We have an integrator who builds lines for switchgear makers and wants an enclosed robot cell that feeds and assembles small metal straps. They'd take about 20 a year. Each one gets fitted to one customer's site, so they'll be moving stations and adding sensors after we deliver. The job is to take loose steel straps, lay them in moulded housings within 0.3 mm, press them home with at least 150 N and photograph the result. The housings are 27 x 35 x 8 mm. The main strap is an H, 22 x 20 x 1 mm, about 3 g, with an 8 mm wide middle bar. There's a second kind of similar size that mustn't get mixed in. Strap shapes change a few times a year, and nobody wants new feeding hardware each time.

They need 1,000 straps an hour, and an hour's running on one fill. The operator must be able to refill while it runs, without being able to reach anything that moves. A strap must not drop if power or air fails. Later jobs may put up to 3 kg on the wrist, tool included, at reduced speed. Housings arrive and leave on carriers on the plant's belts, left to right, 1,000 mm above the floor, give or take 10. The carriers are ours to design, 150 mm wide at most.

The gap in the line is 3,100 mm wide and 1,650 deep with everything shut. The cell has to roll in through a door 1,650 wide and 2,400 high and weigh no more than 1,500 kg. The site gives single-phase 230 V, 4,500 W, and air at 0.5 MPa, in a dry hall up to 35 °C. Electrics to EN 60204-1. We want to sell at about €90,000, so aim for a build cost near €60,000. We have our own machine shop, sheet metal, welding, paint and electrical assembly, plus the usual outside foundries, moulders, forgers, printers, platers, extruders and board houses.

**Design reasoning**

**What the brief asks of the cell**

- 1,000 straps an hour is one every 3.6 s.
- One pick needs a camera look from above, a pick, a look from below, a placement and a return. I budget 6.0 s for it.
- The worst arm load is 3 kg at full reach. The worst station load is the press.

**Arms, feeders and their reach**

1. **Two arms.** One arm at 6.0 s gives 3,600 / 6 = 600 straps an hour, which is too few. Two give 1,200. They stand 1,185 mm apart, each with its own station on the track.

2. **Four-axis SCARA arms, 225 + 175 mm.** Straps lie flat and are laid flat, so a six-axis arm adds two joints with no use here. The farthest nest is 350 mm forward and 125 mm sideways of the arm's axis: √(350² + 125²) = 372 mm, inside the 400 mm reach.

3. **Vibrating feeders with cameras.** Bowl feeders need new tooling for each strap shape. A flat feeder needs a new vision recipe. Each arm has two feeders, one for each kind of strap. A 700 mm light panel with a camera in its middle hangs over them.

4. **A 95 mm riser under each arm.** With the 150 mm stroke, the nozzle works from 945 to 1,095 mm above the floor. Feeder plates lie at 955 and housing tops at 1,012. Without the riser the nozzle would stop at 1,000, below the housings.

5. **A 6 mm vacuum cup.** It fits on the strap's 8 mm bar. At -60 kPa it pulls 28 mm² x 0.06 = 1.7 N, against 0.03 N of strap. Each arm has its own reservoir chamber and check valve, fed ahead of the dump valves, so the grip outlasts a stop.

**Building the arms ourselves**

6. **Own castings round bought drives.** Buying complete arms is the safer choice. I give it up for the cost aim: the drives and screw-splines are bought either way, and the rest is three castings, a printed cover and small turned and cut parts. Forty arms a year suit sand-cast A356. Die-casting tools would be spread over too few, and milling from solid wastes most of the block. Machined faces carry 2.5 mm of stock.

7. **One drive for shoulder and elbow.** It is a 400 W servo with a 50:1 strain-wave reducer.
   - Speed: 5,000 rpm / 50 = 100 rpm, or 600°/s.
   - Torque: the motor could give 1.27 x 50 = 63.5 N m, so the reducer's rated 33 N m governs.
   - Load: a forearm of about 6 kg at 0.31 m, and 4 kg of shaft, tool and payload at 0.4 m, make about 1.3 kg m² with the inner arm. Rated torque accelerates that at 25 rad/s². With the elbow held, the 73 N m peak stops it from full speed in 10.5 x 1.3 / 73 = 0.19 s, or in less than 0.15 s without the payload. The safety relay waits 0.5 s before it cuts torque.

8. **Lift and roll on one hollow ball screw spline.** The lift gives 0.32 x 40/28 x 2π / 0.016 = 180 N before losses and is rated at 150 N. Four kilograms weigh 39 N. The lift motor has a brake. Roll is geared 3 x 3.5 = 10.5:1 by two belts.

9. **Arms that swap.** One dowel locates the base in a reamed hole. The other sits in a 6.04 mm slot that points at the first. With the pins 193 mm apart, 0.04 mm of play is at most 0.1 mm at full reach. Any arm fits any riser and is then retaught.

**Carrying and pressing the housings**

10. **Pallets 132 mm wide with two nests, on two flat belts.** At each of five stations a pin with a 90° cone enters a notch and presses the pallet against the rear side plate. The notch is 8 mm to each side at its mouth and the pin's tip 2 mm, so it catches a pallet 6 mm out of place. The nests are 27.2 x 35.2 mm. At 28 x 36 a housing could lie 0.5 mm off, more than the 0.3 allowed.

11. **A pneumatic press.** Two 16 mm bores at 0.5 MPa give 2 x 201 x 0.5 = 200 N. A slide moves the ram 50 mm to the second nest. The ram stands 140 mm from the slide's guide, which makes 28 N m against the guide's 45. At the second nest it is also 103 mm along from the slide's middle, another 21 N m about the other axis; the guide's supplier must confirm the two together. The bridge is 12 mm steel and bends 200 x 122³ / (3 x 210,000 x 8,928) = 0.06 mm. Aluminium would bend three times as much.

12. **Belts stand still while rams are down.** The press and two more heads with the same cylinder put 600 N through pallets and belt. With friction of 0.3 on both faces of the belt, that asks 360 N. The motor's rated torque gives 4 / 0.0195 = 205 N.

**Filling while it runs**

13. **Two belt troughs under a closed, clear bay, filled through a hatch in the rear pane.** An interlocked door would stop the cell at each refill. Separate troughs keep the two kinds apart. The slot under each brush's rigid back is 18.5 mm high, too low for a hand. Between its brushes the shorter bay's trough holds 306 x 114 x 30 mm = 1.05 l. At an estimated 2 kg/l that is about 770 straps of 2.7 g, or 1.3 h for one arm at 600 an hour.

**Frame, deck and guards**

14. **Slotted 40-series aluminium profile.** A welded frame would be drilled and repainted for each site change. Slots take new brackets anywhere. Corner posts are 80 x 80 and main rails 40 x 80.

15. **One 20 mm steel deck on six bearers.** It ties arms, track and feeders together. It weighs about 3.72 m² x 157 = 585 kg. A 15 mm deck would save 146 kg but bend (20/15)³ = 2.4 times as much.

16. **Guards.** Six upper doors have guard locks, which the safety relay frees after arm torque and cylinder air are off. Springs hold their bolts and current frees them. Locks that hold by current would let go at once in a power failure, when an arm may still be coasting. To open a door without power, one unscrews a roof sheet and turns the lock's release. The locks' 42 W stay in the power sum, though they draw them only when freed. The bays are filled from the rear, out of reach of the stop button on the operator door, so two more sit in the rear panes, one above each hatch at 1,690 mm. Eight steel doors close the cabinet space.

**Power, air and cables**

- Controllers 3,100 W, computer 250, lights 150, monitor 25, and 29 A at 24 V (696 W) come to 4,221 W before the supply's losses. The PLC starts the belts one at a time, which adds at most 3.2 A x 24 V = 77 W. All six at once would add 307 W and pass the site's 4,500.
- Two fans cool the cabinet.
- Cables leave the deck through 16 grommets. Each forearm's leads run in a 30 mm conduit that passes 75 mm under the light panel.

**How the pieces are made**

- Frame and door profiles: 6063, sawn, drilled and tapped in jigs, anodised.
- Deck: S235, laser cut, drilled and tapped, powder coated.
- Steel doors and recesses: 1.5 mm DC01, laser cut, folded, welded where needed, powder coated.
- Arm base, inner arm, forearm: sand cast and machined. Seats that must line up share a set-up.
- Forearm cover: printed PA12. Forty a year don't pay for a mould.
- Conveyor side plates: 8 mm 6061, laser cut, anodised black.
- Pallets: milled 6061, left bare. The nests are cut last, 0.2 mm over the largest of the site's housings.
- Panes and windows: routed polycarbonate.
- Bought: motors, reducers, screw-splines, feeders, lights, cameras, cylinders, guard locks and cabinet gear.

**Order of assembly**

1. Build the lower frame with floor and cabinet gear. Slot nuts go in before the profile ends close.
2. Add posts, end frames, feet and castors. Lower the deck on four lifting eyes.
3. Build the conveyors aside. Press the drive roller and both its bearings in before the motor covers the anvil's place.
4. Build the arms aside. The layshaft gets its bearings on the bench and is pressed in over a shim on the lower outer ring, so the balls carry no press force.
5. Set the tracks, then feeders, hoppers, arms, press and heads.
6. Fit panes, the two rear ones with their stop buttons already in, then roof frame, lights and doors. Wire, test the stop circuit, calibrate and teach.

For service, the forearm cover slides up along the conduit, once the two air tubes on top of it are unplugged.

**Check against the brief**

| Target | Verdict |
|---|---|
| 1,000 straps/h | 1,200 by budget; to be tested |
| Within 0.3 mm | A 27 x 35 mm housing has 0.1 mm of play to each side in its nest, or 0.14 toward a corner, which leaves 0.16 for pin, arm and camera; each 0.1 mm by which the site's housings differ in size adds 0.05 of play to each side; to be tested |
| 150 N press | 200 N before seal friction and pressure drop; to be tested |
| Photograph the result | A camera stands 120 mm past each of two heads, where no pin holds a pallet, so it must shoot at an angle or in passing, and it needs a lamp, which the model lacks; to be tested |
| New shapes, kinds kept apart | Own trough and feeder for each kind, but both troughs lie behind one hatch with nothing between them, so the bay needs a divider; flow and mix-ups to be tested |
| Stations moved, sensors added later | Partly met: the frame's slots take sensors, but a moved station needs new tapped holes in the deck, and new holes for its pin and pallet sensor in the track's front side plate; a grid of threads in the deck's free areas, slotted station feet and spare holes for pins and sensors must spare that |
| One hour on a fill | 1.3 h estimated; to be tested |
| Refilling with nothing moving in reach | Missed: the arms are fenced off, but a hand in the bay can touch the slow trough belts. Each hatch needs a flap with a safety switch that stops that bay's two belts; whether the feeders last meanwhile is to be tested |
| Strap held on failure | Provided for; to be tested |
| 3 kg at the wrist | Drives suffice by estimate; to be tested |
| Belt height 1,000 ± 10 mm | Met, 996 |
| Carrier up to 150 mm wide | Met, 132 |
| 3,100 x 1,650 mm | Met, 2,800 x 1,457 shut |
| Door 1,650 x 2,400 mm, rolling | Met, 1,457 x 2,147 with beacon up; six castors |
| 1,500 kg | 1,350 estimated; to be weighed |
| 230 V, 4,500 W | 4,221 + 77 = 4,298 W while a belt starts, leaving 202 W for the supply's losses, enough at an efficiency of 80% or better; the full draw is to be measured |
| Air at 0.5 MPa | Press force is worked at it; the drop through the air unit is to be tested |
| 35 °C, EN 60204-1 | Not shown yet: the cabinet's heat must be worked out against the fans' flow and the controllers' temperature limit; earth continuity, insulation and stop functions to be tested |
| €60,000 | Not costed, so the parts list must be priced before release; own arms, sand castings, the printed cover and the shared joint drive serve it |

**Trade-offs, and what they leave open**

- The outer end of each feeder plate lies beyond the arm's reach. On the front feeders parts drop there and must be shaken inward.
- The arms could reach panes and hopper walls. Only the controller's safe zones keep them 50 mm away. In a power failure these are lost, and shoulder and elbow have no brakes: with the elbow held, an arm at full speed and full load carries 1.3 x 10.5² / 2 = 72 J, and more if the elbow turns too. This stays open until the panes, the rear doors' windows and the 5 mm bay walls are shown to bear the worst such blow, or the joints get brakes.
- At the left end the first roller's axis is 84 mm inside the wall, and half a pallet is 85 mm. The site's belt needs a bridge plate there, which should also keep fingers from the roller. At the right end the last roller's axis is 66 mm inside, or 75 when a short belt draws it back, so the site's roller axis must lie within 10 mm of the wall. The belt runs down into the gap there, so it needs a plate too, set close to the roller once the belt is tight. The line's 3,100 mm opening leaves 300 mm beside the cell, so site belts that end at its edges must be lengthened to reach both walls. The buyer must be asked for these changes to the line, and the answer isn't in yet.

**To do next**

The model that follows doesn't have items 1, 2, 4 and 5 yet. They and item 6 hold up its release. Item 3 holds up only the pallets.

1. Interlock the refill openings. Each pane needs a hinged flap, and each bay's belts a safe cut of their own, as all six belts share one pair of contactors.
2. Guard the inlet and outlet rollers. Both plates need a hold, as the deck and the tracks' side plates end 20 and 23 mm short of the panes, and the last roller shifts up to 9 mm each way.
3. Measure the site's housings before the nests are cut.
4. Lay out the deck's threads, the slotted feet and the spare holes for pins and sensors.
5. Add a divider to each bay and a lamp to each head's camera, and count the lamps in the power sum.
6. Price the parts list, work out the cabinet's heat, settle the arms' blow in a power failure, and get the buyer's answer on the line.

design.py (build123d, millimetres) builds the pieces and their assembly, and ends with product, the parts list, where each made piece names the folder of its shop programs. Its other words: bodies: what moves as one, the first standing still; joins: how the copies of a body hold; joints: a tree, each at 0 in the pose drawn; stops: copies that meet at the end of a range; couples: gears, screws, belts and cables; cables: drawn only; order: each copy with the way it comes from, and how far; show: about six seconds of the product at work; yearly: how many are made in a year; spec: the ratings, loads, sizes and flows of such a product; drives: what moves each axis; tools: tool points with their payload. Part 1 of 6:

FILE: design.py
"""Enclosed feeding and assembly cell with two four-axis SCARA arms.

Sizes first, then the pieces, then the cell in the order in which it is built.
"""
import math
from collections import defaultdict
from contextlib import contextmanager
from functools import cache, wraps

from build123d import *


# ---------------------------------------------------------------- frame
WIDTH, DEPTH, ROOF, FLOOR_GAP = 2800, 1400, 1915, 95
GRID, SLOT, LIP, SLOT_DEPTH, CORE, HUB, SKIN = 40, 8.2, 4, 12.5, 6.8, 15, 2  # 40-series profile, slot 8, M8 cores
ROUND_R = 30  # outer edge of the rear posts and of the rear and side roof rails
POST = 2 * GRID
SILL, WAIST, LINTEL = FLOOR_GAP + 2 * GRID, 885, ROOF - GRID
APRON = WAIST - 2 * GRID
DECK_T = 20
DECK = WAIST + DECK_T
POST_X, POST_Y = (WIDTH - POST) / 2, (DEPTH - POST) / 2
BAY_X, SIDE_Y = WIDTH / 2 - POST, DEPTH / 2 - POST  # inner faces of the posts
RAIL_X, RAIL_Y = (WIDTH - GRID) / 2, (DEPTH - GRID) / 2  # middles of the outer rails
INNER_X, INNER_Y = WIDTH / 2 - GRID, DEPTH / 2 - GRID
FRONT_MULLIONS, REAR_MULLIONS, REAR_EXTRA_MULLION, END_MULLION_Y = (-660, 560), (-600, 580), -135, 110
FLOOR_BEARERS, DECK_BEARERS = (-1050, -300, 300, 1050), (-1150, -880, -250, 200, 800, 1100)
ROOF_BEAMS, FRONT_TIES, MIDDLE_TIES = (-10, 530), (-270, 250), (-250, 410)
FLOOR_T, PANEL_T, ROOF_T, PANE_T, GASKET_BED = 3, 1.5, 3, 6, 2.5
FOOT_PLATE_T, FOOT_MIDDLE_X, CASTOR_INSET, CASTOR_BOLTS = 10, -85, 112, 56
DECK_PORT_D, HOSE_PORT_D, LEAD_PORT_D = 44, 22, 16
DECK_PLAY, DECK_EYES = 3, (2000, 1120)  # room round the uprights, and M16 threads for four lifting eyes
GUSSET, GUSSET_W, GUSSET_T, GUSSET_BOLT = 35, 28, 5, 22
BEARING_PRESS, JOURNAL_PRESS = 0.01, 0.005  # M7 seats and k5 journals

# ---------------------------------------------------------------- doors
DOOR_GAP, DOOR_T, STILE, GROOVE, GROOVE_W, GLASS_T, GLASS_DEPTH, PORT_AT = 3, 20, 42, 8, 7, 5, 5, 28
UPPER_H, UPPER_Z, LOWER_H, LOWER_Z = 960, 1392, 622, 491
UPPER_HINGES, OPERATOR_HINGES, LOWER_HINGES = (-390, 390), (-390, -172, 390), (-220, 220)
HINGE_W, HINGE_H, HINGE_T, HINGE_AXIS, HINGE_PITCH, DOOR_SWING = 62, 48, 5, 6, 25, 110
HANDLE_PITCH, UPPER_HANDLE_IN, LOWER_HANDLE_IN, LOCK_UP = 90, 72, 46, 278
CATCH_IN, GUARD_LOCK_W, GUARD_LOCK_BOLTS, STRIKE_H, STRIKE_T = 140, 70, 48, 24, 4
STRIKE_DROP = GRID / 2 + LINTEL - UPPER_Z - UPPER_H / 2 + PORT_AT  # from the roof rail's slot to the solid web of a door's top rail
LOCK_D, LOCK_TURN, CAM_DEEP, CAM_T, CAM_REACH, CAM_SQUARE = 19, 90, GRID + 0.5, 3, 52, 8
CONSOLE_X = -4  # middle of the screens, from the middle of the operator door
TOUCH, TOUCH_Y, TOUCH_DEEP = (284, 216), 306, 40
MONITOR, MONITOR_Y, MONITOR_DEEP, STRAP_T = (504, 290), -92, 40, 2
BUTTON_Y, BUTTON_PITCH, BUTTON_HOLE = 143, 62, 22.3  # 22 mm panel holes
SOCKET_X, SOCKET_Y = 282, (-132, -195)
TRAY, TRAY_Y, TRAY_DEEP, FLAP_T, FLAP_RIM = (554, 174), -340, 40, 2, 20
FLAP_PIVOT, FLAP_TAIL, FLAP_GAP, PIN_D, PIN_L, PIVOT_PLATE_T = 10, 18, 1.5, 8, 6, 6
POCKET, POCKET_AT = (110, 130), (195, -2)
AIR_BOX, AIR_AT, AIR_DEEP = (300, 286), (175, -72), 100
SWITCH_BOX, SWITCH_AT, SWITCH_DEEP = (120, 118), (-258, 157), 35
FANS, FAN_BOLTS, GRILLE_RINGS = ((245, 157), (-260, -191)), 105, ((26, 16), (35, 22), (44, 28), (53, 34))
BEACON_X, BEACON_LEAD_Y = 1275, -630

# ---------------------------------------------------------------- arms (heights from the top of the riser)
ARM_X, ARM_Y, RISER_H, RISER_FOOT = (-1060, 125), 330, 95, 14
POSE = ((3, 119), (4, 123))
LINK_1, LINK_2, STROKE, SHOULDER_RANGE, ELBOW_RANGE = 225, 175, 150, 132, 142
BASE_R, BASE_H, BASE_BACK, BASE_HALF, BASE_WALL, BACK_WALL, DRAFT = 54, 166, -150, 47, 5, 9.5, 1.2
FOOT_T, FOOT_HALF, FOOT_FRONT, FOOT_BOLTS_X, FOOT_BOLTS_Y, DOWELS = 10, 70, 66, (50, -70), 60, ((28, 62), (-120, -62))
DOWEL_SLOT = (8, 6.04)  # the first dowel locates the foot in a 6 H7 hole, the second clocks it in this slot
BACK_WINDOW, BACK_Z, BACK_PLATE, BACK_PLATE_T, BACK_BOLTS = (62, 116), 86, (90, 146), 2, (76, 132)
CONDUIT_X, CONDUIT_D, CONDUIT_HOLE, CONDUIT_TOP, FITTING_H, SHOULDER_STOP_X, ELBOW_STOP_X = -112, 30, 32.5, 600, 26, -78, 98
BUFFER_D, BUFFER_H, BUFFER_THREAD = 18, 14, 11  # met 2 to 3 degrees past the ranges
ARM_LOW, ARM_HIGH, ARM_R, ARM_WALL = 170, 212, 48, 5
ARM_MID = (ARM_LOW + ARM_HIGH) / 2
RATIO, REDUCER_D, REDUCER_BODY, REDUCER_BOLTS, OUTPUT_D, OUTPUT_BOLTS, REDUCER_H = 50, 98, 80, 89, 61.8, 46, 26  # size 20
REDUCER_Z, FLANGE_T, FLANGE_NECK, RING_T, WEB_T = 156, 8, 13, 12, 10
SEAT_Z = REDUCER_Z - FLANGE_T
CAP_D, CAP_T, CAP_BOLTS, WELL_D = 76, 2, 67, 57
FORE_LOW, SEAM, FORE_FLOOR, FORE_WALL, WIDEST_X = 215, 277, 7, 5, 70
TUB_ROWS = ((FORE_LOW, -55, 214, 58, 2.2), (245, -57, 221, 63, 2.4), (SEAM, -58, 224, 66, 2.5))  # z, rear, nose, half width, fullness of the nose
COVER_ROWS = ((SEAM, -58, 224, 66, 2.5), (312, -58, 224, 66, 2.5), (348, -57, 222, 64, 2.5), (384, -54, 213, 58, 2.7), (420, -46, 201, 48, 3))
BRIDGE_TOP, BRIDGE_T, BRIDGE_X, BRIDGE_W, BRIDGE_SPAN, BRIDGE_BOLTS = 411.5, 3, 49, 34, 74, (20, 102)  # carries the conduit under the cover
COVER_WALL, COVER_TOP, COVER_NOSE, COVER_STEP, COVER_BOLTS_X, USER_PORT_X = 2.5, 415, 399, (80, 140), (52, 114), 52
SHAFT_D, SHAFT_BORE, SHAFT_LOW, SHAFT_TOP, LEAD, COLLAR_D, COLLAR_H = 16, 11, 100, 442, 16, 28, 12  # tool shaft 16 h7
NUT_D, NUT_FLANGE, NUT_BOLTS, NUT_RING, PULLEY_BOLTS, NUT_SEAT_Z, SPLINE_END = 48, 64, 56, 36, 26, 227, 213
PLATE_Z, PLATE_T, PLATE_HALF, MOTOR_PLATE_T, MOTOR_PLATE_BOLTS = 332, 8, 58, 5, 52
LIFT_MOTOR, ROLL_MOTOR, LAYSHAFT, LAYSHAFT_Z, LEAD_HOLE = (92, 20), (64, -24), (117.6, -30), 230.5, (46, 22)
PILLARS = ((92, 52), (92, -52), (152, 44), (152, -44))
PILLAR_D, SPIGOT_D, SPIGOT_L, SPIGOT_SEATS = 12, 7.99, 2.5, (8.2, 8.2, 8, 8)  # the two pillars beside the tool shaft locate the drive plate, 8 H7/h6
NUT_PILOT, NUT_PILOT_H, GROOVE_R, GROOVE_DEEP, TOOTH_TIP_R = 20, 2, 0.91, 1.28, 0.3  # pulley's pilot 20 H7, and the HTD 3M groove
LOW_PULLEY_Z, HIGH_PULLEY_Z, BELT_W, WIDE_BELT_W, BELT_T, BELT_PITCH = 243, 342, 9, 15, 1.2, 3  # HTD 3M
TENSIONER_D, TENSIONER_H, TENSIONER_Z, TENSIONER, SHAFT_FLAT = 16, 22, 241, (130, -6.6), 0.5
LIFT_TEETH, ROLL_TEETH = (28, 40), (16, 48, 16, 56)  # from motor to nut
TOOL_TIP, HOLDER_LOW, TUBE_FITTING_H = 20, 75, 18
BOARD, BOARD_BOLTS, BOARD_Y = (56, 60), (48, 52), 24
BOARD_PLUGS = ((11, -7), (-11, -7), (11, 4), (-11, 4), (0, -21))  # four encoders and the signal socket

# ---------------------------------------------------------------- stations
LIGHT, LIGHT_T, LIGHT_Z, LIGHT_AT, HANGER_X = 700, 25, 1690, (250, 260), 330
FEEDER, FEEDER_X, FEEDER_Y, FEEDER_TOP, FEEDER_RIM = (380, 200), 292, (165, 370), 50, 75  # both lie clear of the rear hopper belt
STRAPS = ((-80, -40, 20), (-20, -55, 75), (20, 30, 130))  # where parts lie on a feeder
LANE, CHEEK_T, ROLLER_D, BAND_W, BAND_T, BED_T, TAIL, NOSE = 134, 8, 36, 126, 1.5, 8, 38, 20
BAND_STRETCH, BAND_SCATTER, CROWN, CROWN_L = 0.004, 0.005, 0.5, 35  # a belt's stretch when tight, the tolerance of its length, and the rollers' crown
JACK, JACK_BACK, JACK_L, JACK_BOLTS = (10, 28, 11), 35, 45, 18  # block, its place behind the idler, its screw, its fixing
HOPPER_Z, HOPPER_Y, HOPPER_CHEEK, MOTOR_DROP = 1085, (180, 545), (-40, 50), 111
HOPPER_TAILS, HOPPER_ENDS, HOPPER_STANDS = (-180, 1240), (465, 180), ((-480, -290), (770, 1150))
BIN_TOP, UPRIGHT_W, UPRIGHT_T, BIN_WALL_T, GUARD, GUARD_DEEP = 1645, 35, 10, 5, (76, 176), 28
SKIRT, SKIRT_ENDS, BIN_FLOOR_T, MOUTH_ENDS, HATCH_Z, HATCH_IN = (10, 30), 5, 4, (60, 20), (1150, 1600), 40
BRUSH_BACK = 16  # the slot under a brush's rigid back is too low for a hand
STAND_W, STAND_T, STAND_R, STAND_LAP = 45, 4, 8, 17
TRACK_Y, TRACK_Z, TRACK_CHEEK, TRACK_TAILS, TRACK_L, TRACK_STANDS = -20, 976.5, (-40, 28), (-1316, 40), 1314, (120, 660, 1200)
TRACK_BED_SCREWS = (60, 310, 390, 470, 660, 780, 1050, 1130, 1230)  # close on both sides of each ram, where the bed is the anvil
BELT_TOP = TRACK_Z + ROLLER_D / 2 + BAND_T
PALLET, PALLET_T, NEST_PITCH, NEST_DEEP, PALLET_X, HOUSING_H = (170, 132), 12, 50, 4, (-960, 225, 428, 785, 1085), 8
HOUSING_TOP = BELT_TOP + PALLET_T - NEST_DEEP + HOUSING_H
NOTCH_DEEP, LOCATOR, LOCATOR_Z, LOCATOR_PIN, LOCATOR_TRAVEL, LOCATOR_STROKE = 8, (30, 22, 40), 27, (12, 14, 4), 8.5, 10  # pin: diameter, length, tip
LOCATOR_X = [x - NEST_PITCH / 2 for x in PALLET_X]  # one at each station, in line with the first nest
SENSOR_X = (-1210, -1020, -630, 90, 180, *(x - 20 for x in LOCATOR_X[2:]))
FIXTURE_AT, FIXTURE_POSTS, FIXTURE_TOP, FIXTURE_T, PRESS_X, PRESS_Z, PRESS_STROKE = (368, -195), (136, 130), 1090, 12, 403, 1235, 50
CYLINDER, RAM_TIP, RAM_END_D = (62, 25, 115), 1060, 12
HEAD_X, STOPPER_Z, COLUMN_Y, BRACKET_STEP, CAMERA_Z = (760, 1110), 1090, -125, 60, 1480
STOPPER_X = PRESS_X + (NEST_PITCH + PALLET[0] + RAM_END_D) / 2  # halts a pallet with its first nest under the press
SLIDE_X, SLIDE_Y, UP_CAMERA_AT = 350, -160, (25, 115)
BACKPLATE, BACKPLATE_T, BACKPLATE_AT, DIN_ROWS = (680, 600), 4, (960, 300), (500, 300, 110)
DUCT_ROWS = (395, 195)

# ---------------------------------------------------------------- materials and finishes
PROFILE = dict(material="aluminium 6063-T6", finish="#cfcbc8 anodised")
BRIGHT = dict(material="aluminium 6061-T6", finish="aluminium")
BLACK = dict(material="aluminium 6061-T6", finish="#17191e anodised")
CASTING = dict(material="aluminium A356", finish="#e9ece9 paint")
PANEL = dict(material="steel DC01", finish="#d6d3c9 paint")
PLATED = dict(material="mild steel S235", finish="zinc steel")
STAINLESS = dict(material="stainless steel 304", finish="stainless steel")
CLEAR = dict(material="PC", finish="clear")
WHITE, DARK, GREY = "#eef0ee plastic", "#18181a plastic", "#9ea2a6 plastic"

# ---------------------------------------------------------------- screws and their holes
PITCH = {3: 0.5, 4: 0.7, 5: 0.8, 6: 1, 8: 1.25, 16: 2}
FINE = {12: 1, 16: 1, 19: 1, 20: 1.5, 22: 1, 32: 1.5}  # panel threads; glands and conduit fittings to EN 60423
CLEARANCE = {3: 3.4, 4: 4.5, 5: 5.5, 6: 6.6, 8: 9}
KEY = {3: 2.5, 4: 3, 5: 4, 6: 5, 8: 6}
CAP_HEAD = {3: 5.5, 4: 7, 5: 8.5, 6: 10, 8: 13}
BUTTON_HEAD = {3: 5.7, 4: 7.6, 5: 9.5, 6: 10.5, 8: 14}
HEX_HEAD = {5: 8}
SCREWS = {"Cap": "ISO4762", "Button": "ISO7380", "Hex": "ISO4017", "Sunk": "ISO10642", "Set": "ISO4026"}
KEYHOLE_D, HEAD_HOLE_D, RIVET_NUT_D, WASHER_T = 7, 14, 7, 1.6
# Cap screws are class 12.9. Screws in the arms, conveyors and cylinders go in with thread locker.

HERE, FLIP = Location(), Rot(180, 0, 0)
TO_X, TO_Y, FROM_X, FROM_Y = Rot(0, 90, 0), Rot(-90, 0, 0), Rot(0, -90, 0), Rot(90, 0, 0)  # turn +Z into +X, +Y, -X, -Y
UP, DOWN, EAST, WEST, NORTH, SOUTH = (0, 0, 1), (0, 0, -1), (1, 0, 0), (-1, 0, 0), (0, 1, 0), (0, -1, 0)
CUT = Mode.SUBTRACT
PIECES, MAKERS, SERIES, DRILLING = {}, {}, defaultdict(dict), {}


def spans(solid, place, radius):
    """Where a drill of this radius, fed along -Z of place, enters and leaves the metal: (in, out) for each wall."""
    way, walls = -Plane(place).z_dir, []
    for spot in [(0, 0), (radius, 0), (-radius, 0), (0, radius), (0, -radius)]:
        start = (place * Pos(*spot)).position
        hits = sorted({round((p - start).dot(way), 3) for p, _ in solid.find_intersection_points(Axis(start, way))})
        walls += zip(hits[::2], hits[1::2])
    joined = []
    for a, b in sorted(walls):
        if joined and a <= joined[-1][1]:
            joined[-1][1] = max(joined[-1][1], b)
        else:
            joined.append([a, b])
    return joined


def merged(holes):
    """Holes of one size that run into each other on one line are one hole."""
    kept = []
    for hole in holes:
        for other in kept:
            a, b = ((other["place"].inverse() * hole["place"] * Pos(0, 0, -z)).position for z in (0, hole["depth"]))
            if other["d"] == hole["d"] and max(map(abs, (a.X, a.Y, b.X, b.Y))) < 0.05 and -other["depth"] - 0.05 < max(a.Z, b.Z) < 0.05:
                if abs(a.Z) < 0.05 and hole["depth"] > other["depth"]:
                    other.update(hole)
                other["depth"] = max(other["depth"], -a.Z, -b.Z)
                break
        else:
            kept.append(hole)
    return kept


def hole_series(name, solid):
    """The holes that the screws and pins of the assembly ask of a piece, as a drilling list."""
    holes = []
    for place, role, d, reach in SERIES[name].values():
        if role == "bore":
            holes.append(dict(place=place, d=d, depth=reach, through=True))
            continue
        size = CLEARANCE[d] if role in ("clear", "sunk") else d
        walls = [w for w in spans(solid, place, 0.47 * size) if w[1] > 0.05 and w[0] < reach - 0.05]
        assert walls, f"{name}: no metal for the {role} hole at {place.position}"
        start = walls[0][0]
        hole = dict(place=place * Pos(0, 0, -start), d=size, depth=walls[-1][1] - start, through=True)
        if role == "sunk":
            hole["countersink"] = 2.24 * d
        if role == "ream":
            hole["ream"] = d
            if hole["depth"] > reach - start + 5:
                hole.update(depth=reach - start + 1, through=False)
        if role == "tap":
            thread = math.ceil(reach - start + 1.5 * PITCH[d])
            hole.update(tap=d, d=round(d - PITCH[d] + 0.04, 1))
            hole["tap_depth"] = hole["depth"]
            if hole["depth"] > thread + 2 * PITCH[d] + 0.3 * d + 1:
                hole.update(tap_depth=thread, depth=thread + 2 * PITCH[d], through=False)
        holes.append(hole)
    return merged(holes)


def hole_body(hole):
    """One hole as a solid: threads at their major diameter, blind holes with the drill's point."""
    r, depth = hole["d"] / 2, hole["depth"] + 0.5 * hole["through"]
    line = [(r, 0)]
    if "countersink" in hole:
        line = [(hole["countersink"] / 2, 0), (r, r - hole["countersink"] / 2)]
    if "tap" in hole:
        line = [(hole["tap"] / 2, 0), (hole["tap"] / 2, -depth)] if hole["through"] else [(hole["tap"] / 2, 0), (hole["tap"] / 2, -hole["tap_depth"]), (r, -hole["tap_depth"])]
    if line[-1][1] > -depth:
        line.append((r, -depth))
    line = [(0, 0), *line, (0, -depth - (0 if hole["through"] else 0.6 * r))]
    return Solid.revolve(Face(Wire.make_polygon([(x, 0, z) for x, z in line])), 360, Axis.Z).moved(hole["place"])


def thread(d, pitch, z0, z1, male=True):
    return {"male": male, "d": d, "pitch": pitch, "from": [0, 0, z0], "to": [0, 0, z1]}


def piece(title, **facts):
    """Names a piece and gives it its last feature, the hole series. Sizes fill the {} in a family's title."""
    def finish(model):
        blank = cache(model)

        @cache
        @wraps(model)
        def make(*sizes):
            name, shape = make.kind(*sizes), blank(*sizes)
            DRILLING[name] = holes = hole_series(name, shape)
            with BuildPart() as part:
                add(shape)
                if holes:
                    add([hole_body(h) for h in holes], mode=CUT)
            if "bought" in facts:
                for h in (h for h in holes if "tap" in h):
                    ends = [[round(v, 3) for v in (h["place"] * Pos(0, 0, -z)).position] for z in (0, h["tap_depth"])]
                    PIECES[name].setdefault("threads", []).append({"male": False, "d": h["tap"], "pitch": PITCH[h["tap"]], "from": ends[0], "to": ends[1]})
            return part.part

        def kind(*sizes):
            name = title.format(*sizes)
            entry = {k: v(*sizes) if callable(v) else v.format(*sizes) if isinstance(v, str) else list(v) if k == "threads" else v for k, v in facts.items()}
            if "bought" not in facts:
                entry["folder"] = name.lower().replace(" ", "_").replace(".", "_")
            PIECES.setdefault(name, entry)
            MAKERS[name] = (make, sizes)
            return name

        make.kind, make.blank = kind, blank
        if "{" not in title:
            kind()
        return make
    return finish


# ---------------------------------------------------------------- features, used inside BuildPart
def about(size):
    return (-size / 2, size / 2)


def corners(width, height):
    return [(x, y) for x in about(width) for y in about(height)]


def circle(d, count, start=0):
    return [(d / 2 * math.cos(a), d / 2 * math.sin(a)) for a in (math.radians(start + 360 * k / count) for k in range(count))]


def block(xs, ys, zs, r=0, on=HERE, mode=Mode.ADD):
    """A rectangle between xs and ys, corners rounded by r, extruded between zs."""
    plane = Plane(on).offset(zs[0])
    with BuildSketch(plane) as plan:
        with Locations((sum(xs) / 2, sum(ys) / 2)):
            RectangleRounded(abs(xs[1] - xs[0]), abs(ys[1] - ys[0]), r) if r else Rectangle(abs(xs[1] - xs[0]), abs(ys[1] - ys[0]))
    extrude(plan.sketch, zs[1] - zs[0], dir=plane.z_dir, mode=mode)


def disc(d, zs, at=((0, 0),), on=HERE, mode=Mode.ADD, flats=0):
    """Circles, or polygons of d across their flats, extruded between zs."""
    plane = Plane(on).offset(zs[0])
    with BuildSketch(plane) as plan:
        with Locations(*at):
            RegularPolygon(d / 2, flats, major_radius=False) if flats else Circle(d / 2)
    extrude(plan.sketch, zs[1] - zs[0], dir=plane.z_dir, mode=mode)


def prism(points, zs, r=0, on=HERE, mode=Mode.ADD):
    """A polygon, corners rounded by r, extruded between zs."""
    plane = Plane(on).offset(zs[0])
    with BuildSketch(plane) as plan:
        Polygon(*points, align=None)
        if r:
            fillet(plan.vertices(), r)
    extrude(plan.sketch, zs[1] - zs[0], dir=plane.z_dir, mode=mode)


def spun(points, on=HERE, mode=Mode.ADD):
    """A half section of (diameter, z) points, revolved about Z."""
    with BuildSketch(Plane(on * FROM_Y)) as half:
        Polygon(*[(d / 2, z) for d, z in points], align=None)
    revolve(half.sketch, Axis(on), mode=mode)


def slot(length, width, zs, at, mode=CUT):
    with BuildSketch(Plane.XY.offset(zs[0])) as plan:
        with Locations(*at):
            SlotOverall(length, width)
    extrude(plan.sketch, zs[1] - zs[0], dir=UP, mode=mode)


def fold(edge, width, leg, t, r=None, angle=90, outline=None):
    """A bend and its flange. edge lies on the sheet's inner face: X along it, Y outward, Z to the fold's side. Gives the flange's far edge."""
    r = r or t
    with BuildSketch(Plane(edge * FROM_Y)) as section:
        with Locations((0, -t / 2)):
            Rectangle(width, t)
    revolve(section.sketch, Axis(edge * Pos(0, 0, r) * TO_X), angle)
    flange = edge * Pos(0, 0, r) * Rot(angle, 0, 0) * Pos(0, 0, -r)
    prism(outline or [(-width / 2, 0), (width / 2, 0), (width / 2, leg), (-width / 2, leg)], (-t, 0), on=flange)
    return flange * Pos(0, leg, 0)


def back(edge, t):
    """The same edge on the sheet's other face, for a bend the other way."""
    return edge * Pos(0, 0, -t) * Rot(0, 180, 0)


def tray(width, height, deep, t, sides=(0, 90, 180, 270)):
    """A folded pan of these outer sizes; its back lies on z = 0 and its rim is deep above."""
    flat = (width - 4 * t * (90 in sides), height - 4 * t * (0 in sides))
    block(about(flat[0]), about(flat[1]), (0, t))
    for turn in sides:
        along, across = flat if turn % 180 == 0 else flat[::-1]
        fold(Rot(0, 0, turn) * Pos(0, across / 2, t), along, deep - 2 * t, t)


def hat(span, width, high, brim, t, x=0):
    """A top-hat strap along Y: its crown's inner face lies on z = 0, its brims' outer faces high above."""
    block(about(width), about(span - 2 * t), (-t, 0), on=Pos(x, 0))
    for turn in (0, 180):
        leg = fold(Pos(x, 0) * Rot(0, 0, turn) * Pos(0, span / 2 - t, 0), width, high - 3 * t, t)
        fold(back(leg, t), width, brim, t)


# ---------------------------------------------------------------- standard fasteners
@piece("{} screw M{}x{}", bought=lambda head, d, length: f"{SCREWS[head]} M{d}x{length}", finish=lambda head, d, length: "stainless steel" if head == "Button" else "blackened steel")
def make_screw(head, d, length):
    tip = min(0.12 * d, 0.6)
    top, crown = {
        "Cap": lambda: (d, [(d, 0), (CAP_HEAD[d], 0), (CAP_HEAD[d], 0.9 * d), (CAP_HEAD[d] - 0.18 * d, d)]),
        "Button": lambda: (0.55 * d, [(d, 0), (BUTTON_HEAD[d], 0), (BUTTON_HEAD[d], 0.1 * d), (0.72 * BUTTON_HEAD[d], 0.4 * d), (0.8 * d, 0.55 * d)]),
        "Hex": lambda: (0.7 * d, [(d, 0), (HEX_HEAD[d], 0), (1.16 * HEX_HEAD[d], 0.1 * d), (1.16 * HEX_HEAD[d], 0.6 * d), (HEX_HEAD[d], 0.7 * d)]),
        "Sunk": lambda: (0, [(d, -0.62 * d), (2.24 * d, 0)]),
        "Set": lambda: (0, [(d, 0)])}[head]()
    with BuildPart() as part:
        spun([(0, -length), (d - 2 * tip, -length), (d, tip - length), *crown, (0, top)])
        if head == "Hex":
            disc(HEX_HEAD[d], (-length, top), flats=6, mode=Mode.INTERSECT)
        else:
            disc(KEY[d] if head == "Cap" else d / 2 if head == "Set" else 0.62 * d, (top - 0.45 * d, top), flats=6, mode=CUT)
    return part.part


def slot_nut_body(length):
    prism([(-3.95, -1), (3.95, -1), (3.95, -LIP), (8, -LIP), (8, -7), (5, -10), (-5, -10), (-8, -7), (-8, -LIP), (-3.95, -LIP)], about(length), on=FROM_Y)


@piece("Slot nut", bought="slot nut M6, slot 8", finish="zinc steel", grams=13)
def make_slot_nut():
    with BuildPart() as part:
        slot_nut_body(20)
    return part.part


@piece("Twin slot nut", bought="slot nut 2 x M5 at 25, slot 8", finish="zinc steel", grams=27)
def make_twin_slot_nut():
    with BuildPart() as part:
        slot_nut_body(40)
    return part.part


@piece("Dowel", bought="ISO2338 6x16", finish="steel")
def make_dowel():
    with BuildPart() as part:
        spun([(0, 0), (4.8, 0), (6, 0.6), (6, 15.4), (4.8, 16), (0, 16)])
    return part.part


@piece("Lock nut", bought="ISO4035 M16", finish="zinc steel")
def make_lock_nut():
    with BuildPart() as part:
        disc(24, (0, 8), flats=6)
        spun([(16, 0), (24, 0), (28, 1.5), (28, 6.5), (24, 8), (16, 8)], mode=Mode.INTERSECT)
    return part.part


@piece("Stiff nut M{}", bought="ISO10511 M{0}", finish="zinc steel")
def make_stiff_nut(d):
    flats, high, top = {3: (5.5, 2.4, 3.9), 6: (10, 5.2, 7)}[d]
    with BuildPart() as part:
        disc(flats, (0, high), flats=6)
        spun([(0, high), (0.94 * flats, high), (0.8 * flats, top), (0, top)])
        disc(d, (0, top), mode=CUT)
    return part.part


@piece("Wide washer", bought="heavy washer DIN 7349, 4.3 x 12 x 1.6", finish="stainless steel", grams=1)
def make_wide_washer():
    with BuildPart() as part:
        spun([(4.3, 0), (12, 0), (12, WASHER_T), (4.3, WASHER_T)])
    return part.part


@piece("Rivet nut", bought="flush rivet nut M5", finish="zinc steel", grams=2, threads=[thread(5, 0.8, 0, -10, male=False)])
def make_rivet_nut():
    """The bulge that setting raises under the sheet is left off"""
    with BuildPart() as part:
        spun([(5, 0), (RIVET_NUT_D, 0), (RIVET_NUT_D, -10), (5, -10)])
    return part.part


@piece("Clinch standoff", bought="STANDOFF M3x8", finish="zinc steel")
def make_clinch_standoff():
    with BuildPart() as part:
        spun([(3, 0), (4.2, 0), (4.2, 8), (3, 8)])
    return part.part


@piece("Standoff M{}x{}", bought="hexagon standoff M{0} x {1}, male and female", finish="brass", grams=4, threads=lambda d, length: [thread(d, PITCH[d], 0, -6)])
def make_standoff(d, length):
    with BuildPart() as part:
        disc(CAP_HEAD[d], (0, length), flats=6)
        disc(d, (-6, 0))
    return part.part


# ================================================================ frame
SLOT_OUTLINE = [(-SLOT / 2, 0), (-SLOT / 2, -LIP), (-10, -LIP), (-10, -7), (-4.5, -SLOT_DEPTH), (4.5, -SLOT_DEPTH), (10, -7), (10, -LIP), (SLOT / 2, -LIP), (SLOT / 2, 0)]
SLOT_CASING = [(-12, 0), (-12, -8), (-HUB / 2, -SLOT_DEPTH), (HUB / 2, -SLOT_DEPTH), (12, -8), (12, 0)]


def cells(across, high):
    return [(GRID * (i - (across - 1) / 2), GRID * (j - (high - 1) / 2)) for i in range(across) for j in range(high)]


@cache
def slot_section(across, high, rounded=False):
    """40-series section of so many cells; rounded closes the +X +Y cell with a radius."""
    cores = cells(across, high)
    faces = [Pos(x, y) * Rot(0, 0, turn) * Pos(0, GRID / 2) for x, y in cores for turn, dx, dy in ((0, 0, 1), (90, -1, 0), (180, 0, -1), (270, 1, 0))
             if (x + GRID * dx, y + GRID * dy) not in cores and not (rounded and (x, y) == cores[-1] and dx + dy > 0)]
    with BuildSketch() as voids:
        Rectangle(across * GRID - 2 * SKIN, high * GRID - 2 * SKIN)
        if rounded:
            fillet(voids.vertices().sort_by(Axis((0, 0, 0), (1, 1, 0)))[-1], ROUND_R - SKIN)
        with Locations(*faces):
            Polygon(*SLOT_CASING, align=None, mode=CUT)
        with Locations(*cores):
            Rectangle(HUB, HUB, mode=CUT)
        if rounded and across > 1:
            with Locations(cores[-1]):
                Rectangle(GRID * 3, 3, mode=CUT)
                Rectangle(3, GRID * 3, mode=CUT)
    with BuildSketch() as section:
        Rectangle(across * GRID, high * GRID)
        edges = section.vertices().sort_by(Axis((0, 0, 0), (1, 1, 0)))
        chamfer(edges[:-1] if rounded else edges, 0.8)
        if rounded:
            fillet(section.vertices().sort_by(Axis((0, 0, 0), (1, 1, 0)))[-1], ROUND_R)
        add(voids.sketch, mode=CUT)
        with Locations(*faces):
            Polygon(*SLOT_OUTLINE, align=None, mode=CUT)
        with Locations(*cores):
            Circle(CORE / 2, mode=CUT)
    return section.sketch


MEMBERS = {  # cells across, cells high, length, rounded
    "Front post": (2, 2, ROOF - FLOOR_GAP, False),
    "Rear post": (2, 2, LINTEL - FLOOR_GAP, True),
    "Front sill": (1, 2, 2 * BAY_X, False),
    "Rear sill": (1, 2, 2 * BAY_X, False),
    "Front waist rail": (1, 2, 2 * BAY_X, False),
    "Rear waist rail": (1, 2, 2 * BAY_X, False),
    "Side rail": (1, 2, 2 * SIDE_Y, False),
    "Bearer": (1, 2, 2 * INNER_Y, False),
    "Lower mullion": (1, 1, APRON - SILL, False),
    "Upper mullion": (1, 1, LINTEL - WAIST, False),
    "Front roof rail": (1, 1, 2 * BAY_X, False),
    "Rear roof rail": (1, 1, 2 * INNER_X, True),
    "Left roof rail": (1, 1, SIDE_Y + INNER_Y, True),
    "Right roof rail": (1, 1, SIDE_Y + INNER_Y, True),
    "Roof beam": (1, 1, 2 * INNER_X, False),
    "Front tie": (2, 1, INNER_Y + ROOF_BEAMS[0] - GRID / 2, False),
    "Middle tie": (2, 1, ROOF_BEAMS[1] - ROOF_BEAMS[0] - GRID, False),
    "Light hanger": (1, 1, LINTEL - LIGHT_Z - LIGHT_T, False),
    "Head column": (1, 1, 700, False),
    "Stopper column": (1, 1, 300, False),
}


@piece("{}", **PROFILE)
def make_member(name):
    across, high, length, rounded = MEMBERS[name]
    with BuildPart() as part:
        extrude(slot_section(across, high, rounded), length, dir=UP)
    return part.part


COVER_STRIP = [(-4.05, 0), (4.05, 0), (4.05, -LIP), (4.55, -LIP - 0.1), (3.9, -5.4), (3.05, -5.4), (3.05, -1), (-3.05, -1), (-3.05, -5.4), (-3.9, -5.4), (-4.55, -LIP - 0.1), (-4.05, -LIP)]


@piece("Slot cover {:.0f}", material="PVC", finish="#0c0c0e plastic")
def make_slot_cover(length):
    with BuildPart() as part:
        prism(COVER_STRIP, (0, length))
    return part.part


SLEEVE_D, CLIP_OUT, CLIP_DOWN = 28, 45, 37
BEAM_CLIPS, RAIL_CLIPS = (-560, -380, -200, 620, 800, 980, 1160), (-300, 110, 390)


@piece("Loom clip", bought="snap-in hanger for slot 8 with a strap for 28 mm sleeving", finish=GREY, material="PA6", grams=8)
def make_loom_clip():
    """X down the profile's side, Y out of its slot."""
    zs = about(12)
    with BuildPart() as part:
        prism(COVER_STRIP, zs)
        prism([(-12, 0), (12, 0), (12, 3), (CLIP_DOWN, CLIP_OUT), (CLIP_DOWN - 6, CLIP_OUT), (2, 3), (-12, 3)], zs)
        disc(SLEEVE_D + 6, zs, at=[(CLIP_DOWN, CLIP_OUT)])
        disc(SLEEVE_D + 0.4, zs, at=[(CLIP_DOWN, CLIP_OUT)], mode=CUT)
    return part.part


@piece("Joining plate", **PLATED)
def make_joining_plate():
    """Ties a lower mullion to the waist rail from inside"""
    with BuildPart() as part:
        block(about(GRID - 4), (-75, 20), (0, 5), r=4)
        block(about(60), (5, 35), (0, 5), r=4)
    return part.part


@piece("Corner bracket", bought="die-cast corner bracket 35 x 35 x 28 for slot 8", finish="#b9b6b4 paint", material="aluminium A380", grams=28)
def make_corner_bracket():
    with BuildPart() as part:
        prism([(0, 0), (GUSSET, 0), (GUSSET, GUSSET_T), (GUSSET_T, GUSSET), (0, GUSSET)], about(GUSSET_W))
        block((GUSSET_T, GUSSET), (GUSSET_T, GUSSET), about(GUSSET_W - 6), mode=CUT)
    return part.part


@piece("Ball corner", bought="die-cast ball corner R30 for 40-series profile", finish="#b9b6b4 paint", material="aluminium A380", grams=90)
def make_ball_corner():
    with BuildPart() as part:
        block((-GRID, GRID / 2), (-GRID, GRID / 2), (0, GRID))
        far = part.vertices().sort_by(Axis((0, 0, 0), (1, 1, 1)))[-1]
        fillet([e for e in part.edges() if e.distance_to(far) < 0.01], ROUND_R)
        block(about(GRID), about(GRID), (0, GRID), mode=Mode.INTERSECT)
        disc(HEAD_HOLE_D, ((GRID + HUB) / 2, GRID), mode=CUT)
    return part.part


FOOT_STEEL = dict(material="structural steel S355", finish="zinc steel")


@piece("Corner foot plate", **FOOT_STEEL)
def make_corner_foot_plate():
    with BuildPart() as part:
        block((-GRID + 1, POST), about(POST - 2), (-FOOT_PLATE_T, 0), r=ROUND_R)
        block((0, CASTOR_INSET + 38), about(POST - 2), (-FOOT_PLATE_T, 0), r=6)
    return part.part


@piece("Middle foot plate", **FOOT_STEEL)
def make_middle_foot_plate():
    with BuildPart() as part:
        block((-GRID, CASTOR_INSET + 38), about(2 * 54), (-FOOT_PLATE_T, 0), r=8)
    return part.part


FOOT = "levelling foot M16 x 100, 80 mm base, 10 kN"


@piece("Foot", bought=FOOT, finish="steel", grams=420, threads=[thread(16, 2, 42, 125)])
def make_foot():
    with BuildPart() as part:
        spun([(0, 7), (80, 7), (80, 13), (62, 22), (28, 32), (16, 33), (16, 125), (0, 125)])
        disc(19, (32, 42), flats=6)
    return part.part


@piece("Foot pad", bought=FOOT, finish="#f07818 plastic", material="PA6", grams=40)
def make_foot_pad():
    with BuildPart() as part:
        spun([(0, 0), (76, 0), (79, 2), (79, 7), (0, 7)])
    return part.part


CASTOR = "low heavy swivel castor, 56 mm wheel, 400 kg"


@piece("Castor fork", bought=CASTOR, finish="#1a1a1c paint", grams=380)
def make_castor_fork():
    with BuildPart() as part:
        block(about(72), about(72), (-4, 0), r=7)
        disc(46, (-16, -4))
        for side in (-1, 1):
            prism([(-20, -12), (20, -12), (30, -46), (24, -56), (10, -56)], (19 * side, 22 * side), on=FROM_Y)
        block((-20, 20), about(44), (-16, -12))
        disc(10, about(48), at=[(16, -47)], on=FROM_Y)
    return part.part


@piece("Castor wheel", bought=CASTOR, finish=DARK, material="PA6", grams=110)
def make_castor_wheel():
    with BuildPart() as part:
        spun([(10.2, -18), (50, -18), (56, -14), (56, 14), (50, 18), (10.2, 18)], on=Pos(16, 0, -47) * FROM_Y)
    return part.part


@piece("{} floor", material="galvanised steel DX51D", finish="zinc steel")
def make_floor(name):
    """Half of the cabinet's floor"""
    with BuildPart() as part:
        block((0.5, INNER_X - 3), about(2 * INNER_Y - 2), (0, FLOOR_T))
        for side in (-1, 1):
            block((BAY_X - 1, INNER_X), (side * (SIDE_Y - 1), side * INNER_Y), (0, FLOOR_T), mode=CUT)
        if name == "Right":
            disc(20.3, (0, FLOOR_T), at=[MAINS_PORT], mode=CUT)  # gland M20
            disc(HOSE_PORT_D, (0, FLOOR_T), at=[AIR_PORT], mode=CUT)
    return part.part


@piece("End panel", **PANEL)
def make_end_panel():
    with BuildPart() as part:
        block(about(2 * SIDE_Y - 4), (SILL - GRID + 4, APRON + GRID - 4), (0, PANEL_T), r=3)
    return part.part


MAINS_PORT, AIR_PORT = (1250, 500), (1250, -440)
DECK_PORTS = {"arm 1": (ARM_X[0], 590), "arm 2": (ARM_X[1], 590), "left": (-1290, 250), "rear": (-85, 620), "hopper 1": (-100, 375), "hopper 2": (1310, 375),
              "lamp": (-1090, -260), "middle": (-40, -260), "valves": (560, -440), "console": (1250, -440), "posts": (1310, -548), "loom": (1315, -480),
              "station 1": (-950, -190), "station 2": (235, -330), "station 3": (510, -195), "station 4": (950, -260)}  # cable ways


@piece("Deck", material="mild steel S235", finish="#15171b paint")
def make_deck():
    notch, post = GRID / 2 + DECK_PLAY, GRID + DECK_PLAY
    with BuildPart() as part:
        block(about(2 * (INNER_X - DECK_PLAY)), about(DEPTH), (0, DECK_T))
        for x, y in corners(2 * POST_X, 2 * POST_Y):
            block((x - post, x + post), (y - post, y + post), (0, DECK_T), mode=CUT)
        for x, y in [(x, -RAIL_Y) for x in FRONT_MULLIONS] + [(x, RAIL_Y) for x in (*REAR_MULLIONS, REAR_EXTRA_MULLION)]:
            block((x - notch, x + notch), (y - notch, y + notch), (0, DECK_T), mode=CUT)
        for name, x in PANE_X.items():  # the rear panes pass the deck's edge, and stand in the waist rail's slot
            block([x + u for u in about(PANES[name][0])], (RAIL_Y - PANE_T / 2 - DECK_PLAY, DEPTH / 2), (0, DECK_T), mode=CUT)
        disc(DECK_PORT_D, (0, DECK_T), at=DECK_PORTS.values(), mode=CUT)
    return part.part


@piece("Grommet {}x{:g}", bought="cable grommet for a {0} mm hole in {1:g} mm", finish="black rubber", material="rubber", grams=lambda d, t: d // 4)
def make_grommet(d, t):
    with BuildPart() as part:
        spun([(d - 6, 2), (d + 6, 2), (d + 6, 0), (d, 0), (d, -t), (d + 1.4, -t), (d - 1, -t - 2.5), (d - 6, -t - 2.5)])
    return part.part


@piece("Gland", bought="cable gland M20 x 1.5 with strain relief, for 10 mm", finish=GREY, material="PA6", grams=14, threads=[thread(20, FINE[20], 0, -10)])
def make_gland():
    """Grips the mains lead in the floor"""
    with BuildPart() as part:
        spun([(0, -10), (20, -10), (20, 18), (15, 25), (0, 25)])
        for zs in ((0, 4), (8, 18)):
            disc(24, zs, flats=6)
        disc(10.2, (-10, 25), mode=CUT)
    return part.part


@piece("Cable clamp", bought="cable clamp for 10 mm on a self-adhesive stand-off", finish=WHITE, material="PA6", grams=5)
def make_cable_clamp():
    """Takes the pull off the isolator's terminals"""
    with BuildPart() as part:
        block(about(24), about(20), (0, 2), r=3)
        block(about(8), about(8), (2, CLAMP_H))
        disc(15, about(8), at=[(0, CLAMP_H)], on=FROM_Y)
        disc(10.2, about(8), at=[(0, CLAMP_H)], on=FROM_Y, mode=CUT)
    return part.part


@piece("Loom clamp {}x{}", bought="loom clamp for two rows of {0} leads of {1} mm, on a self-adhesive stand-off", finish=WHITE, material="PA6", grams=12)
def make_loom_clamp(count, d):
    """Grips a door's leads where they leave it"""
    eye = Pos(0, 0, LOOM_CLAMP_H) * FROM_Y
    with BuildPart() as part:
        block(about(36), about(36), (0, 2), r=3)
        block(about(10), about(10), (2, LOOM_CLAMP_H))
        block(about(count * d + 6), about(2 * d + 6), about(10), r=3, on=eye)
        block(about(count * d + 0.2), about(2 * d + 0.2), about(10), r=1, on=eye, mode=CUT)
    return part.part


CLAMP_H, LOOM_CLAMP_H, LUG_END = 33, 76, (18, 0, 2.5)


@piece("Earth stud", bought="earthing weld stud M5 x 12 with a 12 mm contact flange", finish="copper", material="mild steel S235", grams=2, threads=[thread(5, 0.8, 1, 12)])
def make_earth_stud():
    """One on each door that carries 230 V. Flange and thread are masked for coating, and the lug's teeth bite the flange"""
    with BuildPart() as part:
        spun([(0, 0), (12, 0), (12, 1), (5, 1), (5, 11.4), (3.8, 12), (0, 12)])
    return part.part


@piece("Earth lug M{}", bought="toothed earth lug M{0} for 4 mm2", finish="zinc steel", material="copper", grams=2)
def make_earth_lug(d):
    with BuildPart() as part:
        disc(2 * d + 1, (0, 1))
        block((0, 12), about(5), (0, 1))
        disc(5, (9, LUG_END[0]), at=[(-LUG_END[2] - 0.1, 0)], on=TO_X)
        disc(d + 0.3, (0, 1), mode=CUT)
    return part.part


@piece("Earth nut", bought="ISO4032 M5", finish="zinc steel")
def make_earth_nut():
    with BuildPart() as part:
        disc(8, (0, 4.7), flats=6)
        spun([(5, 0), (8, 0), (9.3, 0.5), (9.3, 4.2), (8, 4.7), (5, 4.7)], mode=Mode.INTERSECT)
    return part.part


@piece("{} pane", **CLEAR)
def make_pane(name):
    """A fixed pane that stands in a gasket, in the slots round its opening."""
    width, low = PANES[name]
    bite = SLOT_DEPTH - GASKET_BED
    with BuildPart() as part:
        block(about(width + 2 * bite), (low + GASKET_BED, LINTEL + bite), about(PANE_T))
        if name == "Track":
            middle = TRACK_Y - (END_MULLION_Y - GRID / 2 - SIDE_Y) / 2
            block((middle - 70, middle + 70), (BELT_TOP - 1, BELT_TOP + 19), about(PANE_T), r=4, mode=CUT)  # the pallets' way, too low for a hand
        if name in PANE_X:
            left, right = (x - PANE_X[name] for x in bin_ends(list(PANE_X).index(name)))
            block((left + HATCH_IN, right - HATCH_IN), HATCH_Z, about(PANE_T), r=20, mode=CUT)  # the hopper is filled through it
    return part.part


PANES = {"Track": (SIDE_Y + END_MULLION_Y - GRID / 2, WAIST - SLOT_DEPTH), "End": (SIDE_Y - END_MULLION_Y - GRID / 2, WAIST - SLOT_DEPTH),
         "Wide": (BAY_X - REAR_MULLIONS[1] - GRID / 2, WAIST - SLOT_DEPTH), "Narrow": (REAR_EXTRA_MULLION - REAR_MULLIONS[0] - GRID, WAIST - SLOT_DEPTH)}
PANE_X = {"Narrow": (REAR_EXTRA_MULLION + REAR_MULLIONS[0]) / 2, "Wide": BAY_X - PANES["Wide"][0] / 2}  # behind the two hoppers


def gasket(xs, ys, deep, across, t):
    """A U strip round an opening: it fills a groove that is deep and across, and beds the edge of a sheet t thick."""
    grown = lambda by: [(a - by, b + by) for a, b in (xs, ys)]
    block(*grown(deep), about(across))
    block(*grown(deep - GASKET_BED), about(t), mode=CUT)
    block(xs, ys, about(across), mode=CUT)


GASKET = dict(finish="black rubber", material="rubber EPDM", grams=160)


@piece("{} gasket", bought="glazing gasket for 6 mm in slot 8, cut to the {0} pane", **GASKET)
def make_pane_gasket(name):
    width, low = PANES[name]
    with BuildPart() as part:
        gasket(about(width), (low + SLOT_DEPTH, LINTEL), SLOT_DEPTH, SLOT, PANE_T)
    return part.part


@piece("{} roof sheet", material="acrylic", finish="#b8946c plastic")
def make_roof_sheet(name):
    with BuildPart() as part:
        block(about(INNER_X + 7), about(2 * INNER_Y + 8), (0, ROOF_T), r=5)
        if name == "Right":
            disc(10, (0, ROOF_T), at=[(BEACON_X - (INNER_X + 9) / 2, BEACON_LEAD_Y)], mode=CUT)  # the beacon's lead
    return part.part


DUCT = "slotted wiring duct {0} x 40 with lid, cut to {1}"


@piece("Duct {}x{}", bought=DUCT, finish="#b4c0cc plastic", material="PVC", grams=lambda width, length: round(0.006 * width * length))
def make_duct(width, length):
    count = int(length // 25) - 1
    with BuildPart() as part:
        block(about(width), about(length), (0, 38))
        block(about(width - 4), about(length), (2, 38), mode=CUT)
        with Locations((0, 0, 24)), GridLocations(1, 25, 1, count):
            Box(width, 9, 28, mode=CUT)
    return part.part


@piece("Duct lid {}x{}", bought=DUCT, finish="#b4c0cc plastic", material="PVC", grams=lambda width, length: round(0.003 * width * length))
def make_duct_lid(width, length):
    with BuildPart() as part:
        block(about(width + 3), about(length), (33, 40))
        block(about(width), about(length), (33, 38), mode=CUT)
    return part.part


BEACON = "LED beacon 24 V 3 W with buzzer and folding foot"


@piece("Beacon", bought=BEACON, finish=WHITE, grams=160)
def make_beacon():
    with BuildPart() as part:
        block(about(84), about(30), (0, 5), r=8)
        block(about(26), about(24), (5, 30))
        disc(44, about(26), at=[(0, 32)], on=FROM_Y)
        spun([(0, 45), (22, 45), (22, 92), (30, 98), (52, 106), (56, 114), (56, 148), (0, 148)])
    return part.part


@piece("Beacon lens", bought=BEACON, finish="#e6d414 plastic", grams=40)
def make_beacon_lens():
    with BuildPart() as part:
        spun([(0, 148), (56, 148), (52, 226), (46, 231), (0, 232)])
    return part.part


# ================================================================ doors
@cache
def door_section():
    """Plain door profile: a glazing groove on the inner edge, a thick wall for the hinge screws and a port for the M5 corner screws."""
    with BuildSketch() as section:
        Rectangle(STILE, DOOR_T, align=Align.MIN)
        chamfer(section.vertices(), 0.6)
        Polygon((4, 4), (11, 4), (11, 8), (22.5, 8), (22.5, DOOR_T - 3), (4, DOOR_T - 3), align=None, mode=CUT)
        with Locations((STILE - GROOVE, GLASS_DEPTH + (GLASS_T - GROOVE_W) / 2)):
            Rectangle(GROOVE, GROOVE_W, align=Align.MIN, mode=CUT)
        with Locations((STILE - GROOVE, 14)):
            Rectangle(5, 3.5, align=Align.MIN, mode=CUT)
        with Locations((PORT_AT, DOOR_T / 2)):
            Circle(2.1, mode=CUT)
    return section.sketch


@piece("{} stile", **PROFILE)
def make_stile(name):
    with BuildPart() as part:
        extrude(door_section(), UPPER_H, dir=UP)
    return part.part

@piece("Door rail {:.0f}", **PROFILE)
def make_door_rail(length):
    with BuildPart() as part:
        extrude(door_section(), length, dir=UP)
    return part.part


def glazing(width):
    """The sheet that fills a framed door of this width."""
    return [size - 2 * (STILE - GROOVE + GASKET_BED) for size in (width, UPPER_H)]


@piece("Door gasket {:.0f}", bought="glazing gasket for 5 mm in a 7 mm groove, cut to a door of {0:.0f}", **GASKET)
def make_door_gasket(width):
    with BuildPart() as part:
        gasket(about(width - 2 * STILE), about(UPPER_H - 2 * STILE), GROOVE, GROOVE_W, GLASS_T)
    return part.part


@piece("Window {:.0f}", **CLEAR)
def make_window(width):
    with BuildPart() as part:
        block(*map(about, glazing(width)), (-GLASS_T, 0))
    return part.part


@piece("{} door", **PANEL)
def make_steel_door(name):
    """A folded pan; it is drawn from behind, so that X runs to the left."""
    mirrored = lambda spot: (-spot[0], spot[1])
    with BuildPart() as part:
        tray(STEEL_DOORS[name][2] - STEEL_DOORS[name][1], LOWER_H, DOOR_T, PANEL_T)
        for door, (x, y), (w, h) in (("Air", AIR_AT, AIR_BOX), ("Cabinet", SWITCH_AT, SWITCH_BOX)):
            if name == door:
                block((-x - w / 2, -x + w / 2), (y - h / 2, y + h / 2), (0, PANEL_T), r=2, mode=CUT)
        if name == "Cabinet":
            vents = [Pos(x + u, y + v) for x, y in map(mirrored, FANS) for r, count in GRILLE_RINGS for u, v in circle(2 * r, count)]
            with Locations(*vents):
                Cylinder(2.5, 4 * PANEL_T, mode=CUT)
    return part.part


def opening(left, right, shared=0):
    """Edges of a door between two uprights; shared is -1 or 1 where it meets another door on that side."""
    return left + (DOOR_GAP - (shared < 0)), right - (DOOR_GAP - (shared > 0))


HALF = GRID / 2
FRONT_MEETING, REAR_MEETING = sum(FRONT_MULLIONS) / 2, -sum(REAR_MULLIONS) / 2
FRONT_BAYS = [opening(-BAY_X, FRONT_MULLIONS[0] - HALF), opening(FRONT_MULLIONS[0] + HALF, FRONT_MEETING, 1),
              opening(FRONT_MEETING, FRONT_MULLIONS[1] - HALF, -1), opening(FRONT_MULLIONS[1] + HALF, BAY_X)]
STEEL_DOORS = {  # wall, left and right edge as seen from outside, side of the hinges
    "Left": ("front", *FRONT_BAYS[0], -1),
    "Middle": ("front", *FRONT_BAYS[1], -1),
    "Air": ("front", *FRONT_BAYS[3], 1),
    "Cabinet": ("rear", *opening(-BAY_X, -REAR_MULLIONS[1] - HALF), -1),
    "Rear left": ("rear", *opening(-REAR_MULLIONS[1] + HALF, REAR_MEETING, 1), -1),
    "Rear right": ("rear", *opening(REAR_MEETING, -REAR_MULLIONS[0] - HALF, -1), 1),
    "Rear end": ("rear", *opening(-REAR_MULLIONS[0] + HALF, BAY_X), 1),
}
HINGE = "die-cast butt hinge 62 x 48 with a stop at 110 degrees"


@piece("Hinge leaf", bought=HINGE, finish="#dcd8d4 paint", material="zinc", grams=55)
def make_hinge_leaf():
    along, across = Vector(1, 0).rotate(Axis.Z, DOOR_SWING), Vector(0, 1).rotate(Axis.Z, DOOR_SWING)
    lug = [tuple(Vector(0, HINGE_AXIS) + along * s + across * n)[:2] for s, n in ((0, -5), (5, -HINGE_AXIS), (9.5, -HINGE_AXIS), (9.5, -2), (0, 5))]  # bears on the open door
    with BuildPart() as part:
        block((-HINGE_W / 2, -6), about(HINGE_H), (0, HINGE_T), r=2.5)
        for ends in ((12.2, HINGE_H / 2), (-HINGE_H / 2, -12.2)):
            block((-9, 0), ends, (0, HINGE_T))
            disc(11, ends, at=[(0, HINGE_AXIS)], on=FROM_Y)
            prism(lug, ends, on=FROM_Y)
        disc(5, about(HINGE_H), at=[(0, HINGE_AXIS)], on=FROM_Y)
    return part.part


@piece("Hinge wing", bought=HINGE, finish="#dcd8d4 paint", material="zinc", grams=50)
def make_hinge_wing():
    with BuildPart() as part:
        block((10, HINGE_W / 2), about(HINGE_H), (0, HINGE_T), r=2.5)
        block((0, 13), about(24), (0.5, HINGE_T))
        disc(11, about(24), at=[(0, HINGE_AXIS)], on=FROM_Y)
        disc(5.1, about(24), at=[(0, HINGE_AXIS)], on=FROM_Y, mode=CUT)
    return part.part


@piece("Hinge backing", **PLATED)
def make_hinge_backing():
    with BuildPart() as part:
        block(about(20), about(HINGE_H - 4), (-5, 0), r=3)
    return part.part


HANDLE = "bridge handle 90, aluminium bar on moulded posts"


@piece("Handle posts", bought=HANDLE, finish="#4a4238 plastic", material="PA6", grams=25)
def make_handle_posts():
    with BuildPart() as part:
        for y in about(HANDLE_PITCH):
            block(about(40), (y - 5.5, y + 5.5), (0, 28), r=4)
        block(about(8), about(HANDLE_PITCH), (19, 23))
    return part.part


@piece("Handle bar", bought=HANDLE, finish="aluminium", grams=35)
def make_handle_bar():
    with BuildPart() as part:
        block(about(34), (15, 27), about(HANDLE_PITCH - 11), r=5.5, on=FROM_Y)
        block(about(8), about(HANDLE_PITCH), (19, 23), mode=CUT)
    return part.part


CATCHES = {"Guard": "guard lock 500 N with spring-held bolt, freed by 24 V 7 W, with auxiliary release, RFID safety switch, two channels, and 40 N latching magnet", "Cabinet": "magnetic door catch 40 N"}


@piece("{} catch", bought=lambda name: CATCHES[name], finish=GREY, material="PA6", grams=lambda name: 380 if name == "Guard" else 30)
def make_catch(name):
    with BuildPart() as part:
        if name == "Guard":
            low, high = (y - STRIKE_DROP for y in about(STRIKE_H))
            block(about(GUARD_LOCK_W), (low, 10), (0, 5), r=3)
            block(about(GUARD_LOCK_W), (low, high + 10), (DOOR_T + STRIKE_T - GRID, 24), r=3)
            block(about(20), about(8), (-3, 0))  # tongue in the slot
            block(about(18), (low + 6, high - 6), (DOOR_T + STRIKE_T - GRID, 2), mode=CUT)  # takes the strike's tongue; the bolt is drawn back, as when freed
        else:
            block(about(44), (-45, 10), (0, 5), r=3)
            block(about(44), (-45, -28), (PANEL_T - GRID, 0), r=3)
            block((11, 22), about(8), (-3, 0))  # tongue in the slot
    return part.part


@piece("Strike", bought="strike plate with tongue and RFID-coded actuator, paired with its guard lock", finish="zinc steel", grams=55)
def make_strike():
    with BuildPart() as part:
        block(about(GUARD_LOCK_W), about(STRIKE_H), (-STRIKE_T, 0), r=3)
        spun([(16, -STRIKE_T), (18, -STRIKE_T), (18, 0.5 - STRIKE_T), (16, 0.5 - STRIKE_T)], mode=CUT)  # round the potted transponder
        block(about(12), about(8), (-STRIKE_T - 14, -STRIKE_T))
        disc(5, about(10), at=[(0, -STRIKE_T - 8)], on=FROM_Y, mode=CUT)  # for the lock's bolt
    return part.part


LOCK = "quarter-turn cam lock 19 x 40, keyed, with detents"


@piece("Lock", bought=LOCK, finish="chrome", material="zinc", grams=45, threads=[thread(LOCK_D, FINE[LOCK_D], 0, -18)])
def make_lock():
    with BuildPart() as quarter:
        disc(16.6, (-30.1, -23.9))
        block((-1.5, 9), (-1.5, 9), (-31, -23), mode=Mode.INTERSECT)
    with BuildPart() as part:
        spun([(12.1, 0.5 - CAM_DEEP), (LOCK_D, 0.5 - CAM_DEEP), (LOCK_D, 0), (28, 0), (26, 4), (14, 4), (14, 2), (12.1, 2)])
        add(quarter.part, mode=CUT)  # room for the plug's stop lug
    return part.part
